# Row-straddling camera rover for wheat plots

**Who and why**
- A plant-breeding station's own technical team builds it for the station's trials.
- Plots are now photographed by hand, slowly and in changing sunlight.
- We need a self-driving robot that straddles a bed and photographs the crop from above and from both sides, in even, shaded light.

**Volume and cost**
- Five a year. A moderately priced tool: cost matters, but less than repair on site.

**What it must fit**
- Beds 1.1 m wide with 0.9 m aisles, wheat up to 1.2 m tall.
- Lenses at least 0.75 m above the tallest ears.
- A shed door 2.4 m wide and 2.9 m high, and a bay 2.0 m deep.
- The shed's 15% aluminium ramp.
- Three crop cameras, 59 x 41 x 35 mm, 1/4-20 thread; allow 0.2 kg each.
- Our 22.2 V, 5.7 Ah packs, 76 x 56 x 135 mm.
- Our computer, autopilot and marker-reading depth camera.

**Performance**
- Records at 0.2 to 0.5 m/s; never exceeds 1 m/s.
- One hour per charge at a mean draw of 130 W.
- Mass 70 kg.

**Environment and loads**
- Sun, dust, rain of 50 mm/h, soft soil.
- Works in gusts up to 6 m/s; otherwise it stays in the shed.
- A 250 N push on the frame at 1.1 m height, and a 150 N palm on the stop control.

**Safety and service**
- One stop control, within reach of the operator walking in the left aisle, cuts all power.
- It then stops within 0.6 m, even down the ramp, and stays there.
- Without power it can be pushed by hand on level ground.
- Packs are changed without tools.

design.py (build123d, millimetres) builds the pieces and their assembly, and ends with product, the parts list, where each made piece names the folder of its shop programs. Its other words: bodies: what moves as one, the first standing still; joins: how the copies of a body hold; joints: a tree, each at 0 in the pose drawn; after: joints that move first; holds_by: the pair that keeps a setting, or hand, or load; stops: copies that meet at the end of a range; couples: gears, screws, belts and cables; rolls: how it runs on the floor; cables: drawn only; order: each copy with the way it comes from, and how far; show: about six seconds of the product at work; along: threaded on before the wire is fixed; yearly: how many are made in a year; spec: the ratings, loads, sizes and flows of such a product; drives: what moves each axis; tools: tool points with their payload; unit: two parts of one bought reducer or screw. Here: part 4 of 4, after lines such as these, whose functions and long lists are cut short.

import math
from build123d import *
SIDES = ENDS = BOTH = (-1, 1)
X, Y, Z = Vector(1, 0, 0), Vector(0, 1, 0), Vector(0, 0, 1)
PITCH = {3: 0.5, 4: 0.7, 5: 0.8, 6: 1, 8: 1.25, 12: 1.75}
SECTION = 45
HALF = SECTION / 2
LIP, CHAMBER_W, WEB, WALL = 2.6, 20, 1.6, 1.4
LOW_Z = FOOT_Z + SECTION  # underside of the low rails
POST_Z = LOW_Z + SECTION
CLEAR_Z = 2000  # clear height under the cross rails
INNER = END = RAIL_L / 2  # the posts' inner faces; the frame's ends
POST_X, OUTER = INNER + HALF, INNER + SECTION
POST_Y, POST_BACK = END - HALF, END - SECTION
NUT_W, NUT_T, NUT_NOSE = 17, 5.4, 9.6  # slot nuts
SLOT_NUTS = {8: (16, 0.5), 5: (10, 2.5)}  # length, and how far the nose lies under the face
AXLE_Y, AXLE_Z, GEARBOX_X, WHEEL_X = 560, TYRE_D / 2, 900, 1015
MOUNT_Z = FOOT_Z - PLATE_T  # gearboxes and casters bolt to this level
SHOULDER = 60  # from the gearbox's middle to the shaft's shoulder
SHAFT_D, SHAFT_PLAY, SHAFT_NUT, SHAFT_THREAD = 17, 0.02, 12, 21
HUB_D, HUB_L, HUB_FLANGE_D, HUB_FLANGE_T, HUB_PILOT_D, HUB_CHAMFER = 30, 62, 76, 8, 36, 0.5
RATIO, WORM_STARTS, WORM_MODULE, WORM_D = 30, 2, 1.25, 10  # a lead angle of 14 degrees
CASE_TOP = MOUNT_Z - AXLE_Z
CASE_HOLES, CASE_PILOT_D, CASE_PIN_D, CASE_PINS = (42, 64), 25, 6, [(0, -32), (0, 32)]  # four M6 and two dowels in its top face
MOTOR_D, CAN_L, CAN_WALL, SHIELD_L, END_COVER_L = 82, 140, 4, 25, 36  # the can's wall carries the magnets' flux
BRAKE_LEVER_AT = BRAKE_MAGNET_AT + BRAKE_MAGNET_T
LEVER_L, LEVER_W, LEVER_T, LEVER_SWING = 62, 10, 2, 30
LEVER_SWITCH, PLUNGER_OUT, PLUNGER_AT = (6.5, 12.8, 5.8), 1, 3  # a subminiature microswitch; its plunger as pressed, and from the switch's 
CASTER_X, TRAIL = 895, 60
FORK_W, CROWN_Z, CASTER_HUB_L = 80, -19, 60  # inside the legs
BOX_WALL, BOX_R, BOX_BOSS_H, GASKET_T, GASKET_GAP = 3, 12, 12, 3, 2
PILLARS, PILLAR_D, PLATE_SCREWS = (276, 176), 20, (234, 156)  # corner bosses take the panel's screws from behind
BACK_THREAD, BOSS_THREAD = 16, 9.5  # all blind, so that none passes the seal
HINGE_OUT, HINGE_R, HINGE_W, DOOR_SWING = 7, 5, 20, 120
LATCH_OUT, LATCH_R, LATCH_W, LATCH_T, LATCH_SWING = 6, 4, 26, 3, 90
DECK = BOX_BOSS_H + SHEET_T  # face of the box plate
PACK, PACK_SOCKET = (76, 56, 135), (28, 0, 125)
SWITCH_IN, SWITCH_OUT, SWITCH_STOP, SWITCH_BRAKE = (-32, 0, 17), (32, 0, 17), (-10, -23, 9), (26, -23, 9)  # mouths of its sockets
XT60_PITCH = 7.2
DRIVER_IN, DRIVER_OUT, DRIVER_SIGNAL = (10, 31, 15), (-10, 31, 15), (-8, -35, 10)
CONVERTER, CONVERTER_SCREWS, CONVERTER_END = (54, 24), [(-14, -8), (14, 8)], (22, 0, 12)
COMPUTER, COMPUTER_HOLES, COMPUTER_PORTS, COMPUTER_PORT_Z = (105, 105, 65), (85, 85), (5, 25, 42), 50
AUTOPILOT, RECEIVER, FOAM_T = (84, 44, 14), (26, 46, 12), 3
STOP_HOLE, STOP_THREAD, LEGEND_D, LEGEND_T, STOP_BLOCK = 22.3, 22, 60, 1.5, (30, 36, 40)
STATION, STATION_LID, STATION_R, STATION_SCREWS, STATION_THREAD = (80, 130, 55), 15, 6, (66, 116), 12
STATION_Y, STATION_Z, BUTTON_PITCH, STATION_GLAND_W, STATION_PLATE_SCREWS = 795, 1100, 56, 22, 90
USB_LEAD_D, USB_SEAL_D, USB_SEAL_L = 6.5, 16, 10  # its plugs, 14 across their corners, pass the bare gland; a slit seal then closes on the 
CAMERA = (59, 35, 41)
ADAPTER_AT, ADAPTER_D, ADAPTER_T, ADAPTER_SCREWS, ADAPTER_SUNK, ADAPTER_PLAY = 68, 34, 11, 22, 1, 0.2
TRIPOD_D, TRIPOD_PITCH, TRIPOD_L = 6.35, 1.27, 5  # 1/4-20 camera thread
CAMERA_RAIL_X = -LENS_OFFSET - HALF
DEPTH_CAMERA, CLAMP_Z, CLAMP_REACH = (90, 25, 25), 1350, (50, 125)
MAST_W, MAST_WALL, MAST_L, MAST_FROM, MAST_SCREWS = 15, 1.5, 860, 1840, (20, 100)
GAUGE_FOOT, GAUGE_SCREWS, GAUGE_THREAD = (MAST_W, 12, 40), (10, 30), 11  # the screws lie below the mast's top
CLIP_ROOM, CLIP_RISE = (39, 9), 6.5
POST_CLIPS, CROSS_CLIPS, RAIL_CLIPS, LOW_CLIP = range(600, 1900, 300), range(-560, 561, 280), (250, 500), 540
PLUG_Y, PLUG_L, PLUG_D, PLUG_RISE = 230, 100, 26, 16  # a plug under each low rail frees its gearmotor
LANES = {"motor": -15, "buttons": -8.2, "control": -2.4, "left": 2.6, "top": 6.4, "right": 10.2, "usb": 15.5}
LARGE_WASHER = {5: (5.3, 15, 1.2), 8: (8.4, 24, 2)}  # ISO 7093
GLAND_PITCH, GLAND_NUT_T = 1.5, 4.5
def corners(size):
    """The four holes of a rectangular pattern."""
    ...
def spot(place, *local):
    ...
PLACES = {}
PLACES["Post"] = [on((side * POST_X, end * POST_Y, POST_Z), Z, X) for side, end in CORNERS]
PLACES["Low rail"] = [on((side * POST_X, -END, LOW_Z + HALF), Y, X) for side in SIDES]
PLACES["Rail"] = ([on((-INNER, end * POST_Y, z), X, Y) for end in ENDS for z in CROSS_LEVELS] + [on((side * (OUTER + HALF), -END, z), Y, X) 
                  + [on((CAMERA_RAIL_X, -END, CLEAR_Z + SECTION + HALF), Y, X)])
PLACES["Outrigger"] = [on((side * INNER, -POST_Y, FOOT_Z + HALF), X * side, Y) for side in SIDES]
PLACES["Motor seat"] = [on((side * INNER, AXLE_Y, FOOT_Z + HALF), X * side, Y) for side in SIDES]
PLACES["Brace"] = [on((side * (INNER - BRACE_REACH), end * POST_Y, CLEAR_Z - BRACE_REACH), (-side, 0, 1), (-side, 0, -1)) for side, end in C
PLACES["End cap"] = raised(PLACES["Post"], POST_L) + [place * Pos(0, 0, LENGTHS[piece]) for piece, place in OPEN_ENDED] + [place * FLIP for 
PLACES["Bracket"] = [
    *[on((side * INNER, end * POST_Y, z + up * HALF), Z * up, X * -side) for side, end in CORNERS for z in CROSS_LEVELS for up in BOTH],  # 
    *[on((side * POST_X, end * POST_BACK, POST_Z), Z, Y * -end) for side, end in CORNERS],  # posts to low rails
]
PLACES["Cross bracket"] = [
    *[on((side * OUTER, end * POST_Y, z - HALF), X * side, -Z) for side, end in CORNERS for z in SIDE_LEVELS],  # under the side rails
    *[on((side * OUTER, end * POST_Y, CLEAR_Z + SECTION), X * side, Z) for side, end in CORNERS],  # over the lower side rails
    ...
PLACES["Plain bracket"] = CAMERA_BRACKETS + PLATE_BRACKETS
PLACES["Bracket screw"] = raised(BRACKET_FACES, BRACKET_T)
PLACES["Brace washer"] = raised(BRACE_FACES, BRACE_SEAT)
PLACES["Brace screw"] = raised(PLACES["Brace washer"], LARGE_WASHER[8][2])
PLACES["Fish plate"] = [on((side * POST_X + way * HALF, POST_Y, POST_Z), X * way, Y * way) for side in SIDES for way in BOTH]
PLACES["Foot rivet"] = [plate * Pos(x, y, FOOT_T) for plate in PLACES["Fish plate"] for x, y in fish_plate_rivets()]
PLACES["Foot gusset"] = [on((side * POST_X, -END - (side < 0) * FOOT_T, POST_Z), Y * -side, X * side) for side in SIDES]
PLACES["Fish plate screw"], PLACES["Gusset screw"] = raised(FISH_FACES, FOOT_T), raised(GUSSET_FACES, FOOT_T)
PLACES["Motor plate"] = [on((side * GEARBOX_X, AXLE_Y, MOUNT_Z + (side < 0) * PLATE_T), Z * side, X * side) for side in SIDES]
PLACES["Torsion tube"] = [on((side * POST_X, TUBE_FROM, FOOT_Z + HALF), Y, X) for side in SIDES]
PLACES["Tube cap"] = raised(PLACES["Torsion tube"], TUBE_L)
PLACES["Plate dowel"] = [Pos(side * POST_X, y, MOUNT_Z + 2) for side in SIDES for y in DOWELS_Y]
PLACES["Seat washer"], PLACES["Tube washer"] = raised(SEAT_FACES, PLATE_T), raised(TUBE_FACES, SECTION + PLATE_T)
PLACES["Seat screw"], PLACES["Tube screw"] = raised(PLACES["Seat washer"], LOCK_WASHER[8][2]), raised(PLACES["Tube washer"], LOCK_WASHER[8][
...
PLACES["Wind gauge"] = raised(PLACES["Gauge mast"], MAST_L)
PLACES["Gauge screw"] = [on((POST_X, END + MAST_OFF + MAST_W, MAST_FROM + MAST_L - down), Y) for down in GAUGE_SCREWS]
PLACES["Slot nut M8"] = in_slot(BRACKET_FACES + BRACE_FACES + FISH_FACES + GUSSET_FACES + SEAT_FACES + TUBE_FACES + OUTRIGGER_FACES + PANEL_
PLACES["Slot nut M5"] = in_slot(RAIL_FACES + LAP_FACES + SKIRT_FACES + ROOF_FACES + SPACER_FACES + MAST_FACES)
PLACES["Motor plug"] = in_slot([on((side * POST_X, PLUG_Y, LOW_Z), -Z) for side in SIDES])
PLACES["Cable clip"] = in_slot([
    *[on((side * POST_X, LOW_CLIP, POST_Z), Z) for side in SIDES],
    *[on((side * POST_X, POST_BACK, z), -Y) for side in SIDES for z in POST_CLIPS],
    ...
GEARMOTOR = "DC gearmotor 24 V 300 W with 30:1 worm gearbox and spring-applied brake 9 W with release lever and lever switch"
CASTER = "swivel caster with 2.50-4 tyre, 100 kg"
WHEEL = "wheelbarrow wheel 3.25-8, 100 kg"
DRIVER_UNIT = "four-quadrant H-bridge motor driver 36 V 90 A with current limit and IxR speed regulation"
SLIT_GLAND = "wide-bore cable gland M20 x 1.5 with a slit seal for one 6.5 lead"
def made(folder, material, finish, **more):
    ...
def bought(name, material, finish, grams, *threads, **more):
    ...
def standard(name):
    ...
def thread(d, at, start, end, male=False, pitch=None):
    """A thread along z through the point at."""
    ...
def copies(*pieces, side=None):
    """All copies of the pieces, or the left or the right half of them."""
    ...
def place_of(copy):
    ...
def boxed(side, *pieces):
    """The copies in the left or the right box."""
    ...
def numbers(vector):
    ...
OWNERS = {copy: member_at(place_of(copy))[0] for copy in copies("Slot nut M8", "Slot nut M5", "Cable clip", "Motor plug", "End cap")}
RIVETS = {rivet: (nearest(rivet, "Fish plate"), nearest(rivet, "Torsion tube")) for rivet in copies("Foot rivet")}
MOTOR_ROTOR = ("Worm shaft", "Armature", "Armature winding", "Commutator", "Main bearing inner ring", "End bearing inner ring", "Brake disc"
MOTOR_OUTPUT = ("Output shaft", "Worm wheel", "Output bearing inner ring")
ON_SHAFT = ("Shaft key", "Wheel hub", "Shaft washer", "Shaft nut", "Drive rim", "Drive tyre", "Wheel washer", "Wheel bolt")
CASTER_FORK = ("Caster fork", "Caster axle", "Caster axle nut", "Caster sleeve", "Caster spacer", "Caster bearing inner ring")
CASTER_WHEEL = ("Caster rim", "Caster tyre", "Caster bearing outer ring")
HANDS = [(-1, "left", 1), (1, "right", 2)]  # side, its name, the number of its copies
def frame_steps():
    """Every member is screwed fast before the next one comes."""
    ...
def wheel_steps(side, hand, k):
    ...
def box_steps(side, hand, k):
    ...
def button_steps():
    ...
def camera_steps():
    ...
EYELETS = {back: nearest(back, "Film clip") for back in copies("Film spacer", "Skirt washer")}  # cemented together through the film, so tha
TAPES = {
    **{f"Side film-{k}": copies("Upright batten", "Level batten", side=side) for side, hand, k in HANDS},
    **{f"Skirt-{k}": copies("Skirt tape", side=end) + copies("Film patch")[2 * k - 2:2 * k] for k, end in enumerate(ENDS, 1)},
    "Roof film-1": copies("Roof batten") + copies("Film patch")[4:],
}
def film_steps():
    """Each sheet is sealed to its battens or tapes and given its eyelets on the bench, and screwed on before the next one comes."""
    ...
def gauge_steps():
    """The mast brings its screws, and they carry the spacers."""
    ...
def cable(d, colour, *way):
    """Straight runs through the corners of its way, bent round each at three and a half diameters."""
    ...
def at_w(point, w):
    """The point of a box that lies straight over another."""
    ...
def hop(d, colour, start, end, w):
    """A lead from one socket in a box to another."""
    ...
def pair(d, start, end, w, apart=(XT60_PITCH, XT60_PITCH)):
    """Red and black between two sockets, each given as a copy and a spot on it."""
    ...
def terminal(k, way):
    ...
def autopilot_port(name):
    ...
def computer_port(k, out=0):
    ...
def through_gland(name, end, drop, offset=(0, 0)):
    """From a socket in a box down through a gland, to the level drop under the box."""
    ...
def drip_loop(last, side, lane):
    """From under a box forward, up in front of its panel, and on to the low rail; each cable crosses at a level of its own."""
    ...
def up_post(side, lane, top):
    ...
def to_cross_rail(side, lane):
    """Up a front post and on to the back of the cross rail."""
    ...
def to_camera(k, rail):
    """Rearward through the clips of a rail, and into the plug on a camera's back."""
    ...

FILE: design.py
def harness():
    motor_end = lambda k: spot(MOTORS[k], 0, 0, CAN_L + SHIELD_L + END_COVER_L - 4)
    plug = lambda k, end, out=0: spot(PLACES["Motor plug"][k], end * (PLUG_L / 2 + out), 0, PLUG_RISE)
    driver = lambda k, socket: spot(place_of(f"Motor driver-{k}"), *socket)
    stop_socket = lambda k: spot(place_of(f"Switch board-{k}"), *SWITCH_STOP)
    contact = lambda way, out: spot(place_of("Main contacts-1"), way * STOP_BLOCK[0] / 4, 0, -STOP_BLOCK[2] - out)
    block = lambda name, x, end: spot(place_of(f"{name} contacts-1"), x, end * STOP_BLOCK[1] / 2, STATION_GLAND_W + BOX_WALL - STATION[2])
    pole = lambda copy, socket, way: spot(place_of(copy), socket[0], socket[1] + way * XT60_PITCH / 2, socket[2])
    x, y, z = CONVERTER_END
    converter = lambda name, way: spot(place_of(f"Converter {name}-1"), way * x, y, z)
    under, lane_x, side_rail = POST_Z - 75, -(POST_X - LANES["motor"]), (OUTER - CLIP_RISE, CLEAR_Z + HALF)
    left = through_gland("left motor", driver(1, DRIVER_OUT), under)
    right = through_gland("right motor", driver(2, DRIVER_OUT), LOW_Z - PLUG_RISE)
    start, finish = through_gland("control out", terminal(1, 4), under), through_gland("control in", terminal(2, 5), under + 12)
    usb = through_gland("usb", computer_port(2, 35), under - 10)
    buttons, riser = through_gland("buttons", terminal(1, 12), under + 20), up_post(-1, "buttons", STATION_Z - 260)
    under_buttons = lambda y, drop: (BUTTON_GLAND.position.X, y, STATION_Z - drop)
    eye = lambda out: spot(place_of("Depth camera-1"), -DEPTH_CAMERA[0] / 2 - 12 - out, 0, DEPTH_CAMERA[2] / 2)
    feeds = {lane: through_gland("cameras", terminal(1, way), under + 10, offset) for lane, way, offset in (("left", 5, (0, -2.2)), ("top", 6, (-1.9, 1.1)), ("right", 7, (1.9, 1.1)))}
    feed = lambda lane: feeds[lane] + drip_loop(feeds[lane][-1], -1, lane)
    gap, camera_rail = -(OUTER + HALF), (CAMERA_RAIL_X, CLEAR_Z + 2 * SECTION + CLIP_RISE)
    cables = [
        cable(8, "black", *left, *drip_loop(left[-1], 1, "motor"), *to_cross_rail(1, "motor"), *to_cross_rail(-1, "motor")[::-1], (lane_x, LOW_CLIP - 45, POST_Z + CLIP_RISE), (gap, 435, POST_Z + CLIP_RISE),
              (gap, 385, POST_Z + CLIP_RISE), (gap, 385, LOW_Z - PLUG_RISE), plug(0, 1, 35), plug(0, 1)),
        cable(8, "black", *right, (right[-1].X, plug(1, 1, 60).Y, right[-1].Z), plug(1, 1, 60), plug(1, 1)),
        *[cable(2, "yellow", *[spot(switch, x, y, z) for x, y, z in ((-PLUNGER_OUT - LEVER_SWITCH[0], -3, 4), (-19, -3, 6), (-15, 14, 8))], motor_end(k)) for k, switch in enumerate(PLACES["Lever switch"])],
        *[cable(8, "black", plug(k, -1), plug(k, -1, 35), (motor_end(k).X, plug(k, -1, 35).Y, motor_end(k).Z), motor_end(k)) for k in (0, 1)],
        cable(6, "grey", *start, *drip_loop(start[-1], -1, "control"), *to_cross_rail(-1, "control"), *to_cross_rail(1, "control")[::-1], *drip_loop(finish[-1], 1, "control")[::-1], *finish[::-1]),
        cable(USB_LEAD_D, "black", computer_port(2), *usb, *drip_loop(usb[-1], -1, "usb"), *up_post(-1, "usb", CLAMP_Z - 80), (eye(40).X, POST_BACK - CLIP_RISE, CLAMP_Z), eye(40), eye(0)),
        cable(3.5, "black", *feed("left"), *up_post(-1, "left", CLEAR_Z - 160), *to_camera(1, (-side_rail[0], side_rail[1]))),
        cable(3.5, "black", *feed("top"), *to_cross_rail(-1, "top"), (CROSS_CLIPS[1] + 60, POST_BACK - CLIP_RISE, CLEAR_Z + HALF - LANES["top"]),
              (CAMERA_RAIL_X - 70, POST_BACK - 60, camera_rail[1]), *to_camera(3, camera_rail)),
        cable(3.5, "black", *feed("right"), *to_cross_rail(-1, "right"), (CROSS_CLIPS[-1] + 60, POST_BACK - CLIP_RISE, CLEAR_Z + HALF - LANES["right"]), *to_camera(2, side_rail)),
        cable(3, "black", converter("12 V", 1), at_w(converter("12 V", 1), DECK + COMPUTER_PORT_Z), computer_port(0, 20), computer_port(0)),
        hop(2.5, "red", converter("5 V", 1), autopilot_port("power"), 45),
        hop(2.5, "red", converter("5 V", 1) + Z * 3, terminal(1, 9), 44),
        hop(2.5, "white", autopilot_port("radio"), spot(place_of("Receiver-1"), 0, 17, RECEIVER[2] + 3), 46),
        cable(2.5, "white", autopilot_port("link"), at_w(autopilot_port("link"), DECK + COMPUTER_PORT_Z), computer_port(1)),
        hop(3, "grey", autopilot_port("out"), terminal(1, 10), 48),
        hop(2.5, "grey", autopilot_port("sense"), terminal(1, 11), 53),
        hop(3.5, "yellow", stop_socket(1), terminal(1, 8), 100),
        cable(5, "yellow", *buttons, *drip_loop(buttons[-1], -1, "buttons"), *riser, (riser[-1][0], POST_BACK - 25, STATION_Z - 230), under_buttons(POST_BACK - 25, 190),
              under_buttons(STATION_Y, 160), block("Start", 0, -1)),
        *[cable(2, "yellow", block("Start", way * STOP_BLOCK[0] / 4, 1), block("Stop", way * STOP_BLOCK[0] / 4, -1)) for way in BOTH],
        *[cable(3, "red", contact(way, 0), contact(way, 20), at_w(contact(way, 20), w), at_w(end, w), end)
          for way, end, w in ((-1, pole("Battery pack-1", PACK_SOCKET, 1), 156), (1, pole("Switch board-1", SWITCH_IN, 1), 150))],
        hop(3, "black", pole("Battery pack-1", PACK_SOCKET, -1), pole("Switch board-1", SWITCH_IN, -1), 162),
    ]
    for k in (2, 3):
        cables += pair(4, (f"Battery pack-{k}", PACK_SOCKET), (f"Switch board-{k}", SWITCH_IN), 160)
    for name, w in (("12 V", 68), ("5 V", 76)):
        cables += pair(2, ("Switch board-1", SWITCH_OUT), (f"Converter {name}-1", (-x, y, z)), w, (XT60_PITCH, 5))
    for k in (1, 2):
        cables += pair(4, (f"Switch board-{k + 1}", SWITCH_OUT), (f"Motor driver-{k}", DRIVER_IN), 62)
        cables += [hop(3, "grey", driver(k, DRIVER_SIGNAL), terminal(2, (9, 2)[k - 1]), 46), hop(3.5, "yellow", stop_socket(k + 1), terminal(2, (13, 3)[k - 1]), 54),
                   hop(2.5, "blue", spot(place_of(f"Switch board-{k + 1}"), *SWITCH_BRAKE), driver(k, DRIVER_OUT) + Y * 5.5, 50),
                   hop(2.5, "yellow", driver(k, DRIVER_OUT) - Y * 5.5, terminal(2, (14, 7)[k - 1]), 42)]
    return cables


EXTRUDED = ("aluminium 6063-T6", "aluminium")
FILM = {"material": "PP", "finish": "white plastic", "flexible": True}
BOX_THREADS = [thread(5, at, 0, BACK_THREAD) for at in corners(PILLARS)]
BOX_THREADS += [thread(4, at, BOX_BOSS_H, BOX_BOSS_H - BOSS_THREAD) for at in corners(PLATE_SCREWS)]
STATION_THREADS = [thread(4, at, z, z + STATION_THREAD) for at in corners(STATION_SCREWS) for z in (0, STATION[2] - STATION_LID - STATION_THREAD)]
DOORS = {"left": ("Control box-1", "Box lid-1"), "right": ("Drive box-1", "Box lid-2")}
LATCHES = dict(zip([f"{hand} {level} latch" for hand in DOORS for level in ("lower", "upper")], copies("Door latch")))
product = {
    "name": "Row-straddling field phenotyping rover",
    "yearly": 5,
    "pieces": {
        "Post": made("post", *EXTRUDED),
        "Low rail": made("rail", *EXTRUDED),
        "Rail": made("rail", *EXTRUDED),
        "Outrigger": made("outrigger", *EXTRUDED),
        "Motor seat": made("motor_seat", *EXTRUDED),
        "Brace": made("brace", *EXTRUDED),
        "Fish plate": made("fish_plate", "aluminium 6061-T6", "aluminium"),
        "Foot gusset": made("foot_gusset", "aluminium 6061-T6", "aluminium"),
        "Motor plate": made("motor_plate", "aluminium 6061-T6", "aluminium"),
        "Left toe guard": made("left_toe_guard", "aluminium 5052-H32", "aluminium"),
        "Right toe guard": made("right_toe_guard", "aluminium 5052-H32", "aluminium"),
        "Gauge mast": made("gauge_mast", *EXTRUDED),
        "Torsion tube": made("torsion_tube", *EXTRUDED),
        "Button plate": made("button_plate", "aluminium 5052-H32", "aluminium"),
        "Caster plate": made("caster_plate", "aluminium 6061-T6", "aluminium"),
        "Wheel hub": made("wheel_hub", "steel C45", "zinc steel"),
        "Box panel": made("box_panel", "aluminium 5052-H32", "aluminium"),
        "Control plate": made("control_plate", "aluminium 5052-H32", "aluminium"),
        "Drive plate": made("drive_plate", "aluminium 5052-H32", "aluminium"),
        "Pack cradle": made("pack_cradle", "PETG", "dark grey plastic"),
        "Switch board": made("switch_board", "FR4", "green plastic"),
        "Camera plate": made("camera_plate", "aluminium 6061-T6", "aluminium"),
        "Film clip": made("film_clip", "ASA", "white plastic"),
        "Skirt washer": made("skirt_washer", "ASA", "white plastic"),
        "Film spacer": made("film_spacer", "ASA", "white plastic"),
        "Roof film": made("roof_film", **FILM),
        "Side film": made("side_film", **FILM),
        "Skirt": made("skirt", **FILM),
        "Skirt hem": made("skirt_hem", **FILM),
        **{piece: made(piece.lower().replace(" ", "_"), **FILM) for piece in ("Upright batten", "Level batten", "Roof batten", "Skirt tape", "Film patch")},
        "Bracket": bought("corner bracket for 45 x 45 extrusion, with tabs", "aluminium A380", "aluminium", 52),
        "Cross bracket": bought("corner bracket for 45 x 45 extrusion, with crossed tabs", "aluminium A380", "aluminium", 52),
        "Plain bracket": bought("corner bracket for 45 x 45 extrusion, without tabs", "aluminium A380", "aluminium", 52),
        "Slot nut M8": bought("T-slot nut M8 with leaf spring, for a 10 mm slot", "steel", "zinc steel", 10, thread(8, (0, 0), -SLOT_NUTS[8][1], -LIP - NUT_T)),
        "Slot nut M5": bought("T-slot nut M5 with leaf spring, for a 10 mm slot", "steel", "zinc steel", 6.7, thread(5, (0, 0), -SLOT_NUTS[5][1], -LIP - NUT_T)),
        "Tube cap": bought("ribbed plug for 45 x 45 x 4 tube", "PA6", "light grey plastic", 9),
        "End cap": bought("end cap for 45 x 45 extrusion", "PA6", "light grey plastic", 7),
        "Cable clip": bought("cable clip for a 10 mm slot", "PA6", "light grey plastic", 3),
        "Motor plug": bought("waterproof plug and socket, two poles 30 A and four 3 A, in a slot clip", "PA6", "black plastic", 58),
        "Gear case": bought(GEARMOTOR, "aluminium A380", "aluminium", 780, *[thread(6, at, CASE_TOP, CASE_TOP - 16) for at in corners(CASE_HOLES)]),
        "Output cover": bought(GEARMOTOR, "aluminium A380", "aluminium", 133),
        "Blind cover": bought(GEARMOTOR, "aluminium A380", "aluminium", 123),
        "Cover screw": bought(GEARMOTOR, "steel", "zinc steel", 4),
        "Output shaft": bought(GEARMOTOR, "steel", "steel", 425, thread(SHAFT_NUT, (0, 0), SHOULDER + HUB_L - 1, SHOULDER + HUB_L - 1 + SHAFT_THREAD, male=True)),
        "Worm wheel": bought(GEARMOTOR, "phosphor bronze", "bronze", 300),
        "Output bearing inner ring": bought(GEARMOTOR, "steel", "steel", 22),
        "Output bearing outer ring": bought(GEARMOTOR, "steel", "steel", 47),
        "Lip seal": bought(GEARMOTOR, "rubber NBR", "black rubber", 5),
        "Worm shaft": bought(GEARMOTOR, "steel", "steel", 237),
        "Main bearing inner ring": bought(GEARMOTOR, "steel", "steel", 11),
        "Main bearing outer ring": bought(GEARMOTOR, "steel", "steel", 26),
        "End bearing inner ring": bought(GEARMOTOR, "steel", "steel", 4),
        "End bearing outer ring": bought(GEARMOTOR, "steel", "steel", 8),
        "Armature": bought(GEARMOTOR, "steel", "steel", 800),
        "Armature winding": bought(GEARMOTOR, "copper", "copper", 320),
        "Commutator": bought(GEARMOTOR, "copper", "copper", 45),
        "Motor can": bought(GEARMOTOR, "steel", "dark grey paint", 1075),
        "Motor magnet": bought(GEARMOTOR, "ferrite", "dark grey paint", 200),
        "End shield": bought(GEARMOTOR, "aluminium A380", "aluminium", 160),
        "Motor brush": bought(GEARMOTOR, "carbon", "black paint", 5),
        "Tie bolt": bought(GEARMOTOR, "steel", "zinc steel", 27),
        "Brake flange": bought(GEARMOTOR, "steel", "zinc steel", 35),
        "Brake disc": bought(GEARMOTOR, "bakelite", "dark grey plastic", 7),
        "Brake plate": bought(GEARMOTOR, "steel", "zinc steel", 52),
        "Brake magnet": bought(GEARMOTOR, "steel", "zinc steel", 172),
        "Brake coil": bought(GEARMOTOR, "copper", "copper", 50),
        "Brake spring": bought(GEARMOTOR, "spring steel", "steel", 0.3),
        "Brake screw": bought(GEARMOTOR, "steel", "zinc steel", 2),
        "Brake lever": bought(GEARMOTOR, "steel", "zinc steel", 40),
        "Lever switch": bought(GEARMOTOR, "PBT-GF30", "black plastic", 1),
        "Motor end cover": bought(GEARMOTOR, "aluminium", "aluminium", 70),
        "Shaft key": bought("parallel key DIN 6885 A 6 x 6 x 40", "steel", "steel", 11),
        "Drive rim": bought(WHEEL, "steel", "zinc steel", 900),
        "Drive tyre": bought(WHEEL, "rubber NR", "#4a4a4c rubber", 1100),
        "Caster top": bought(CASTER, "steel", "zinc steel", 420),
        "Caster upper balls": bought(CASTER, "steel", "steel", 18),
        "Caster lower balls": bought(CASTER, "steel", "steel", 11),
        "Caster fork": bought(CASTER, "steel", "zinc steel", 600),
        "Caster axle": bought(CASTER, "steel", "zinc steel", 105),
        "Caster axle nut": bought(CASTER, "steel", "zinc steel", 17),
        "Caster sleeve": bought(CASTER, "steel", "zinc steel", 35),
        "Caster spacer": bought(CASTER, "steel", "zinc steel", 9),
        "Caster bearing inner ring": bought(CASTER, "steel", "steel", 11),
        "Caster bearing outer ring": bought(CASTER, "steel", "steel", 26),
        "Caster rim": bought(CASTER, "steel", "zinc steel", 380),
        "Caster tyre": bought(CASTER, "rubber NR", "#4a4a4c rubber", 450),
        "Control box": bought("plastic enclosure 300 x 200 x 180, drilled for glands and switch", "ASA", "#b9bdb8 plastic", 670, *BOX_THREADS),
        "Drive box": bought("plastic enclosure 300 x 200 x 180, drilled for glands", "ASA", "#b9bdb8 plastic", 670, *BOX_THREADS),
        "Box lid": bought("hinged enclosure lid 300 x 200", "ASA", "#b9bdb8 plastic", 280),
        "Door latch": bought("enclosure snap latch", "PA6", "dark grey plastic", 7),
        "Door pin": bought("light coiled spring pin ISO 8751 3 x 40", "stainless spring steel 301", "steel", 0.9),
        "Box gasket": bought("enclosure gasket 300 x 200", "foam", "dark grey foam", 4),
        "Battery pack": bought("lithium pack 22.2 V 5700 mAh with protection and thermistor", "PC", "dark grey plastic", 680),
        "Pack strap": bought("hook-and-loop strap 20 mm", "fabric", "black fabric", 6),
        "Motor driver": bought(DRIVER_UNIT, "FR4", "#a02020 plastic", 55),
        "Driver heat sink": bought(DRIVER_UNIT, "aluminium", "black paint", 50),
        "Converter 12 V": bought("step-down converter 12 V 5 A", "FR4", "#20509c plastic", 18),
        "Converter 5 V": bought("step-down converter 5 V 5 A", "FR4", "#20509c plastic", 18),
        "Terminal strip": bought("terminal strip, 14 ways, 10 A", "PA6", "light grey plastic", 48),
        "Computer": bought("embedded GPU computer 12 V 15 W", "aluminium", "dark grey paint", 660, *[thread(3, at, 0, 8) for at in corners(COMPUTER_HOLES)]),
        "Autopilot": bought("autopilot 5 V 2 W", "ABS", "white plastic", 35),
        "Autopilot pad": bought("double-sided foam tape 78 x 38", "foam", "dark grey foam", 2),
        "Receiver": bought("radio receiver 2.4 GHz 5 V 0.5 W", "ABS", "black plastic", 15),
        "Receiver pad": bought("double-sided foam tape 20 x 40", "foam", "dark grey foam", 1),
        "Stop button": bought("latching emergency stop button 22 mm", "PA6", "red plastic", 30, thread(STOP_THREAD, (0, 0), 0, -14, male=True, pitch=1)),
        "Stop legend": bought("emergency stop legend plate 60 mm", "ASA", "#d8c850 plastic", 4),
        "Stop contacts": bought("contact block, two break contacts 24 V 3 A", "PA6", "black plastic", 35, thread(STOP_THREAD, (0, 0), 0, -11, pitch=1)),
        "Start button": bought("flush push button 22 mm", "PA6", "green plastic", 15, thread(STOP_THREAD, (0, 0), 0, -14, male=True, pitch=1)),
        "Start contacts": bought("contact block, two make contacts 24 V 3 A", "PA6", "black plastic", 35, thread(STOP_THREAD, (0, 0), 0, -11, pitch=1)),
        "Main switch": bought("padlockable main switch knob 22 mm", "PA6", "#701814 plastic", 25, thread(STOP_THREAD, (0, 0), 0, -14, male=True, pitch=1)),
        "Main switch plate": bought("main switch legend plate 75 mm", "ASA", "#d8c850 plastic", 6),
        "Main contacts": bought("cam switch block 24 V 10 A", "PA6", "black plastic", 45, thread(STOP_THREAD, (0, 0), 0, -11, pitch=1)),
        "Button box": bought("push-button enclosure 80 x 130 x 55, drilled for a gland", "ASA", "#b9bdb8 plastic", 90, *STATION_THREADS),
        "Button lid": bought("push-button enclosure lid, two holes", "ASA", "#b9bdb8 plastic", 48),
        "Button gland": {"bought": "GLAND M12", "finish": "black plastic"},
        "Small gland": {"bought": "GLAND M12", "finish": "black plastic"},
        "Large gland": {"bought": "GLAND M16", "finish": "black plastic"},  # the cameras' one has a three-hole seal
        "USB gland": bought(SLIT_GLAND, "PA6", "black plastic", 11, thread(20, (0, 0), 0, -8, male=True, pitch=GLAND_PITCH)),
        "USB seal": bought(SLIT_GLAND, "rubber NBR", "black rubber", 2),
        **{piece: bought("gland lock nut M12 x 1.5", "PA6", "black plastic", 1, thread(12, (0, 0), 0, GLAND_NUT_T, pitch=GLAND_PITCH)) for piece in ("Small gland nut", "Button gland nut")},
        "Large gland nut": bought("gland lock nut M16 x 1.5", "PA6", "black plastic", 1, thread(16, (0, 0), 0, GLAND_NUT_T, pitch=GLAND_PITCH)),
        "USB gland nut": bought("gland lock nut M20 x 1.5", "PA6", "black plastic", 2, thread(20, (0, 0), 0, GLAND_NUT_T, pitch=GLAND_PITCH)),
        "Camera adapter": bought("quick-release camera adapter 1/4-20", "aluminium", "black paint", 26, thread(TRIPOD_D, (0, 0), ADAPTER_T, ADAPTER_T + TRIPOD_L, male=True, pitch=TRIPOD_PITCH)),
        "Crop camera": bought("waterproof compact camera 5 V 3 W", "aluminium", "black paint", 132, thread(TRIPOD_D, (0, 0), 0, TRIPOD_L + 2, pitch=TRIPOD_PITCH)),
        "Camera clamp": bought("camera clamp with two ball heads 1/4-20", "aluminium", "black paint", 200,
                               {"male": True, "d": TRIPOD_D, "pitch": TRIPOD_PITCH, "from": [*CLAMP_REACH, 0], "to": [CLAMP_REACH[0], CLAMP_REACH[1] + TRIPOD_L, 0]}),

        "Depth camera": bought("USB depth camera 5 V 3 W", "aluminium", "aluminium", 72, thread(TRIPOD_D, (0, 0), 0, TRIPOD_L + 2, pitch=TRIPOD_PITCH)),
        "Wind gauge": bought("battery-powered cup wind gauge with screw-on foot and radio alarm receiver", "ABS", "white plastic", 100,
                             *[{"male": False, "d": 5, "pitch": PITCH[5], "from": [0, -MAST_W / 2, -down], "to": [0, -MAST_W / 2 - GAUGE_THREAD, -down]} for down in GAUGE_SCREWS]),
        "Gauge screw": standard("ISO4762 M5x25"),
        "Mast spacer": bought("spacer sleeve 16 x 5.5 x 25", "aluminium", "aluminium", 12),
        "Mast screw": standard("ISO4762 M5x50"),
        "Bracket screw": standard("ISO4762 M8x16"),
        "Brace screw": standard("ISO4762 M8x25"),
        "Brace washer": bought("large washer ISO 7093 M8", "steel", "zinc steel", 6.2),
        **{piece: bought("wedge-locking washer DIN 25201 M8", "steel", "zinc steel", 1.5) for piece in ("Seat washer", "Tube washer", "Wheel washer")},
        "Gearbox washer": bought("wedge-locking washer DIN 25201 M6", "steel", "zinc steel", 0.7),
        "Foot rivet": bought("blind rivet ISO 15983 4.8 x 12", "stainless steel 304", "steel", 2, set=True),
        "Fish plate screw": standard("ISO7380 M8x12"),
        "Gusset screw": standard("ISO7380 M8x12"),
        "Plate dowel": standard("ISO2338 10x55"),
        "Tube screw": standard("ISO4762 M8x65"),
        "Plate bolt": standard("ISO4762 M8x25"),
        "Plate nut": standard("ISO7040 M8"),
        "Guard bolt": standard("ISO4762 M8x25"),
        "Guard nut": standard("ISO7040 M8"),
        "Seat screw": standard("ISO4762 M8x20"),
        "Gearbox screw": standard("ISO4762 M6x20"),
        "Shaft washer": standard("ISO7089 M12"),
        "Shaft nut": standard("ISO7040 M12"),
        "Wheel bolt": standard("ISO4017 M8x16"),
        "Caster plate screw": standard("ISO10642 M8x20"),
        "Caster bolt": standard("ISO4017 M8x25"),
        "Caster nut": standard("ISO7040 M8"),
        "Panel screw": standard("ISO7380 M8x12"),
        "Box screw": standard("ISO7380 M5x16"),
        "Plate screw": standard("ISO7380 M4x10"),
        "Button plate screw": standard("ISO7380 M8x12"),
        "Button box screw": standard("ISO7380 M4x12"),
        "Button lid screw": standard("ISO7045 M4x20"),
        "Standoff": standard("STANDOFF M3x10"),
        "Board screw": standard("ISO7045 M3x8"),
        "Clinch nut": standard("CLINCH M4"),
        "Deck screw": standard("ISO7380 M4x12"),
        "Computer screw": standard("ISO7045 M3x8"),
        "Camera plate screw": standard("ISO4762 M8x16"),
        "Tilt screw": standard("ISO4762 M8x25"),
        "Tilt nut": standard("ISO7040 M8"),
        "Adapter screw": standard("ISO7045 M4x12"),
        "Clip screw": bought("button head screw M5 x 20 with a captive large washer", "steel", "zinc steel", 5.3, thread(5, (0, 0), 0, LARGE_WASHER[5][2] - 20, male=True)),
        "Spacer screw": bought("socket cap screw M5 x 60 with a captive large washer", "steel", "zinc steel", 12.6, thread(5, (0, 0), 0, LARGE_WASHER[5][2] - 60, male=True)),
    },
    "bodies": {"frame": copies("Post"), **{f"{hand} {body}": copies(*pieces, side=side) for side, hand, k in HANDS for body, pieces in (
        ("wheel", MOTOR_OUTPUT + ON_SHAFT), ("rotor", MOTOR_ROTOR), ("brake lever", ("Brake lever",)), ("fork", CASTER_FORK), ("caster wheel", CASTER_WHEEL), ("door", ("Box lid",)))},
        **{latch: [copy] for latch, copy in LATCHES.items()}},
    "joins": [
        *[[copy, OWNERS[copy], "press"] for copy in copies("End cap")],
        *[[copy, OWNERS[copy], "clamp"] for copy in copies("Cable clip", "Motor plug")],
        *[[copy, f"{piece}-{k}", "press"] for side, hand, k in HANDS for pressed, piece in (("Plate dowel", "Motor plate"), ("Tube cap", "Torsion tube")) for copy in copies(pressed, side=side)],
        *[[rivet, piece, "stake"] for rivet, held in RIVETS.items() for piece in held],
        *[[copy, DOORS[hand][0], "press"] for side, hand, k in HANDS for copy in boxed(side, "Door pin")],
        *[[f"Box gasket-{k}", DOORS[hand][0], "glue"] for side, hand, k in HANDS],
        *[[tape, film, "weld"] for film, tapes in TAPES.items() for tape in tapes],  # heat-sealed
        *[[back, clip, "glue"] for back, clip in EYELETS.items()],
        *[[copy, plate, "press"] for side, plate in ((-1, "Control plate-1"), (1, "Drive plate-1")) for copy in boxed(side, "Standoff", "Clinch nut")],  # self-clinching: the sheet flows into their grooves
        *[[f"{unit} pad-1", other, "glue"] for unit in ("Autopilot", "Receiver") for other in (f"{unit}-1", "Control plate-1")],  # the tape's own adhesive
        *[[f"Skirt hem-{k}", f"Skirt-{k}", "weld"] for k in (1, 2)],  # heat-sealed lap
        ["Camera clamp-1", "Post-2", "clamp"],  # its ball heads, and the side cameras' tilt, are aimed once and locked, so they are drawn fixed
    ],
    "joints": [joint for side, hand, k in HANDS for joint in (
        {"name": f"{hand} wheel", "type": "hinge", "on": "frame", "moves": f"{hand} wheel", "at": [side * GEARBOX_X, AXLE_Y, AXLE_Z], "axis": [1, 0, 0]},
        {"name": f"{hand} rotor", "type": "hinge", "on": "frame", "moves": f"{hand} rotor", "at": numbers(MOTORS[k - 1].position), "axis": [0, 1, 0]},
        {"name": f"{hand} swivel", "type": "hinge", "on": "frame", "moves": f"{hand} fork", "at": [side * CASTER_X, -POST_Y, MOUNT_Z + CROWN_Z], "axis": [0, 0, 1]},
        {"name": f"{hand} caster wheel", "type": "hinge", "on": f"{hand} fork", "moves": f"{hand} caster wheel", "at": numbers(CASTER_AXLES[k - 1].position), "axis": [1, 0, 0]},
        {"name": f"{hand} brake lever", "type": "hinge", "on": "frame", "moves": f"{hand} brake lever", "at": numbers(spot(MOTORS[k - 1], 0, 0, BRAKE_LEVER_AT)), "axis": [0, -1, 0],
         "range": [0, LEVER_SWING], "holds_by": [f"Brake lever-{k}", f"Brake magnet-{k}"]},
        {"name": f"{hand} door", "type": "hinge", "on": "frame", "moves": f"{hand} door", "at": numbers(HINGES[2 * k - 2].position), "axis": [0, 0, -1], "range": [0, DOOR_SWING],
         "after": {latch: LATCH_SWING for latch in LATCHES if hand in latch}, "holds_by": [LATCHES[f"{hand} upper latch"], DOORS[hand][1]]},
        *[{"name": latch, "type": "hinge", "on": "frame", "moves": latch, "at": numbers(place_of(copy).position), "axis": [0, 0, 1], "range": [0, LATCH_SWING], "holds_by": [copy, DOORS[hand][1]]}
          for latch, copy in LATCHES.items() if hand in latch],
    )],
    "stops": [stop for side, hand, k in HANDS for stop in (
        *[{"joint": f"{hand} brake lever", "at": at, "between": [f"Brake lever-{k}", f"Motor end cover-{k}"]} for at in (0, LEVER_SWING)],
        {"joint": f"{hand} door", "at": DOOR_SWING, "between": list(DOORS[hand])},
        *[{"joint": latch, "at": LATCH_SWING, "between": [copy, DOORS[hand][0]]} for latch, copy in LATCHES.items() if hand in latch],
    )],
    "couples": [{"follows": f"{hand} rotor", "drive": f"{hand} wheel", "ratio": RATIO, "between": [f"Worm shaft-{k}", f"Worm wheel-{k}"], "unit": True} for side, hand, k in HANDS],
    # 0.61 N m at the motor, and 0.9 N m at the drivers' 25 A limit, through 30:1; 145 rpm on 22.2 V. The worm gives 80% at a friction of 0.055, and 64% from rest (0.12),
    #   so a wheel starts with 17 N m. At 81 kg a 15% ramp asks 12 N m of each.
    # Speed: the throttle sets a speed, and each driver adds 90% of the volts that its own motor and cable lose (0.45 ohm left, 0.38 right), driving or braking. So it gives
    #   its 25 A from rest, and the autopilot's cap of 0.7 m/s holds: 0.5 to 0.6 up the ramp and 0.85 at most down it, cold or 40 K warm, both wheels within 0.02.
    #   A dead stop would tip the rover from 1.9 m/s on the level, and from 1.2 down the ramp.
    # Wind: it works in gusts up to 6 m/s, where the windward drive tyre still has four times the grip that it needs. That tyre slips from 8 m/s, and 12 m/s tip it;
    #   so in more wind it stays in its shed, or its film comes off.
    # Each brake holds 15 N m at its wheel without the worm's friction; parked on that ramp asks 10. Both together retard with 230 N, and it takes 310 N to lift the casters.
    "drives": [{"joint": f"{hand} wheel", "by": [f"Motor can-{k}", f"Armature-{k}"], "rated": 14.6, "peak": 21, "speed": 870, "brake": True} for side, hand, k in HANDS],
    "rolls": {"along": [0, 1, 0], "wheels": [[f"{hand} {joint}", f"{tyre}-{k}"] for side, hand, k in HANDS for joint, tyre in (("wheel", "Drive tyre"), ("caster wheel", "Caster tyre"))]},
    "tools": [{"on": adapter, "at": numbers(spot(camera, 0, 0, CAMERA[2] / 2)), "payload_kg": 0.2} for adapter, camera in zip(copies("Camera adapter"), PLACES["Crop camera"])],
    # Drive rails: packs 2 and 3, 22.2 V, 17 A rated and 25 A peak each. Each runs on 4 mm2 wire and XT60 plugs through the 30 A fuse and 30 A relay of its
    #   switch board (2, 3) to its own driver, whose capacitors are charged through a resistor before the relay closes. Driver 1 feeds the left motor over the portal,
    #   driver 2 the right motor, each on thin-wall cable of 2 x 3 mm2 (33 A) and 4 x 0.35 mm2, through a motor plug.
    #   No encoders: the drivers hold the speed by the motors' back-EMF, and the depth camera closes the steering loop.
    # Brakes: 0.4 A each, from the fused brake output of boards 2 and 3 by two thin cores of the motor cables. The autopilot frees them only while it drives, so they
    #   go on at a standstill, on loss of radio, and with any loss of power. Each board's holding relay breaks its brake's feed when the drive loop opens, so that
    #   a coasting motor cannot keep its own brake free.
    # Electronics rail: pack 1, 22.2 V, 2 A, through the main switch, switch board 1 and a forked lead of 0.75 mm2 to the two converters.
    #   That board's holder takes a 5 A blade, to suit the thin leads, and its brake output is spare; the three boards are drawn alike
    # 12 V rail, 5 A converter: the computer with its fan, 1.3 A. Its USB port powers and reads the depth camera, 5 V 0.7 A.
    # 5 V rail, 5 A converter set to 5.2 V: the autopilot, 0.4 A, which feeds the receiver, 0.1 A; and through the left terminal strip the three crop cameras,
    #   0.6 A each, on leads with a trigger core.
    # Signals: computer and receiver to the autopilot; its pulses and the brake signal go by the left strip, the 10-core control cable and the right strip to drivers and
    #   boards. Each board reports its pack's voltage to the autopilot the same way, which warns by radio.
    # Stop loop, 0.15 A: from board 1 through both break contacts of the stop button, then through one contact of the start button or, beside it, board 1's holding contact,
    #   to that board's coils. The stop button and the main switch so cut all three packs and apply both brakes, until start is pressed.
    #   A welded relay alone drives nothing, since the autopilot goes off too, and its board's lamp stays lit.
    # Drive loop, 0.1 A: on from board 1's coils by the control cable and the right strip through both lever switches (the other two thin cores of each motor cable), then
    #   through the start button's second contact or, beside it, the holding contacts of boards 2 and 3 in series, to the coils of those two.
    #   A brake lever that is over, a blown drive fuse, or a drive pack under 18 V or pulled out cuts both drives and keeps them from starting. Computer, autopilot, radio
    #   and cameras stay on, and report it. The computer is shut down before an ordinary switch-off, and by the autopilot when pack 1 falls to 20.5 V.
    # The operator walks in the left aisle, by the stop button, and carries the transmitter; the brake levers are put over on level ground only.
    # The wind gauge runs on its own battery. The operator carries its receiver too, which is set to sound at 6 m/s.
    # Heat: the sealed control box sheds 22 W through its walls at about 15 K over the air in the film's shade; the drive box sheds 5 W.
    # Leads other than the red and black pairs have two or more cores, and each is drawn to one way of its strip or socket
    "cables": harness(),
    "order": frame_steps() + [step for hand in HANDS for step in wheel_steps(*hand) + box_steps(*hand)] + button_steps() + camera_steps() + film_steps() + gauge_steps(),
    "show": [{"move": {"roll": -1200}, "seconds": 2}, {"move": {"roll": -1050, "left swivel": 180, "right swivel": -180}, "seconds": 1.2}, {"move": {"roll": 900}, "seconds": 3, "steady": True}],
    "spec": {"grams": 70000, "size": [None, None, 2780], "volts": 22.2, "watts": 130, "run_hours": 1,
             "loads": [*[{"joint": f"{hand} wheel", "newton_metres": 21} for side, hand, k in HANDS],
                       {"on": "Post-1", "newtons": 250, "way": [0, 1, 0], "at": [-POST_X, -END, 1100]}, {"on": "Stop button-1", "newtons": 150, "way": [1, 0, 0]}]},
}
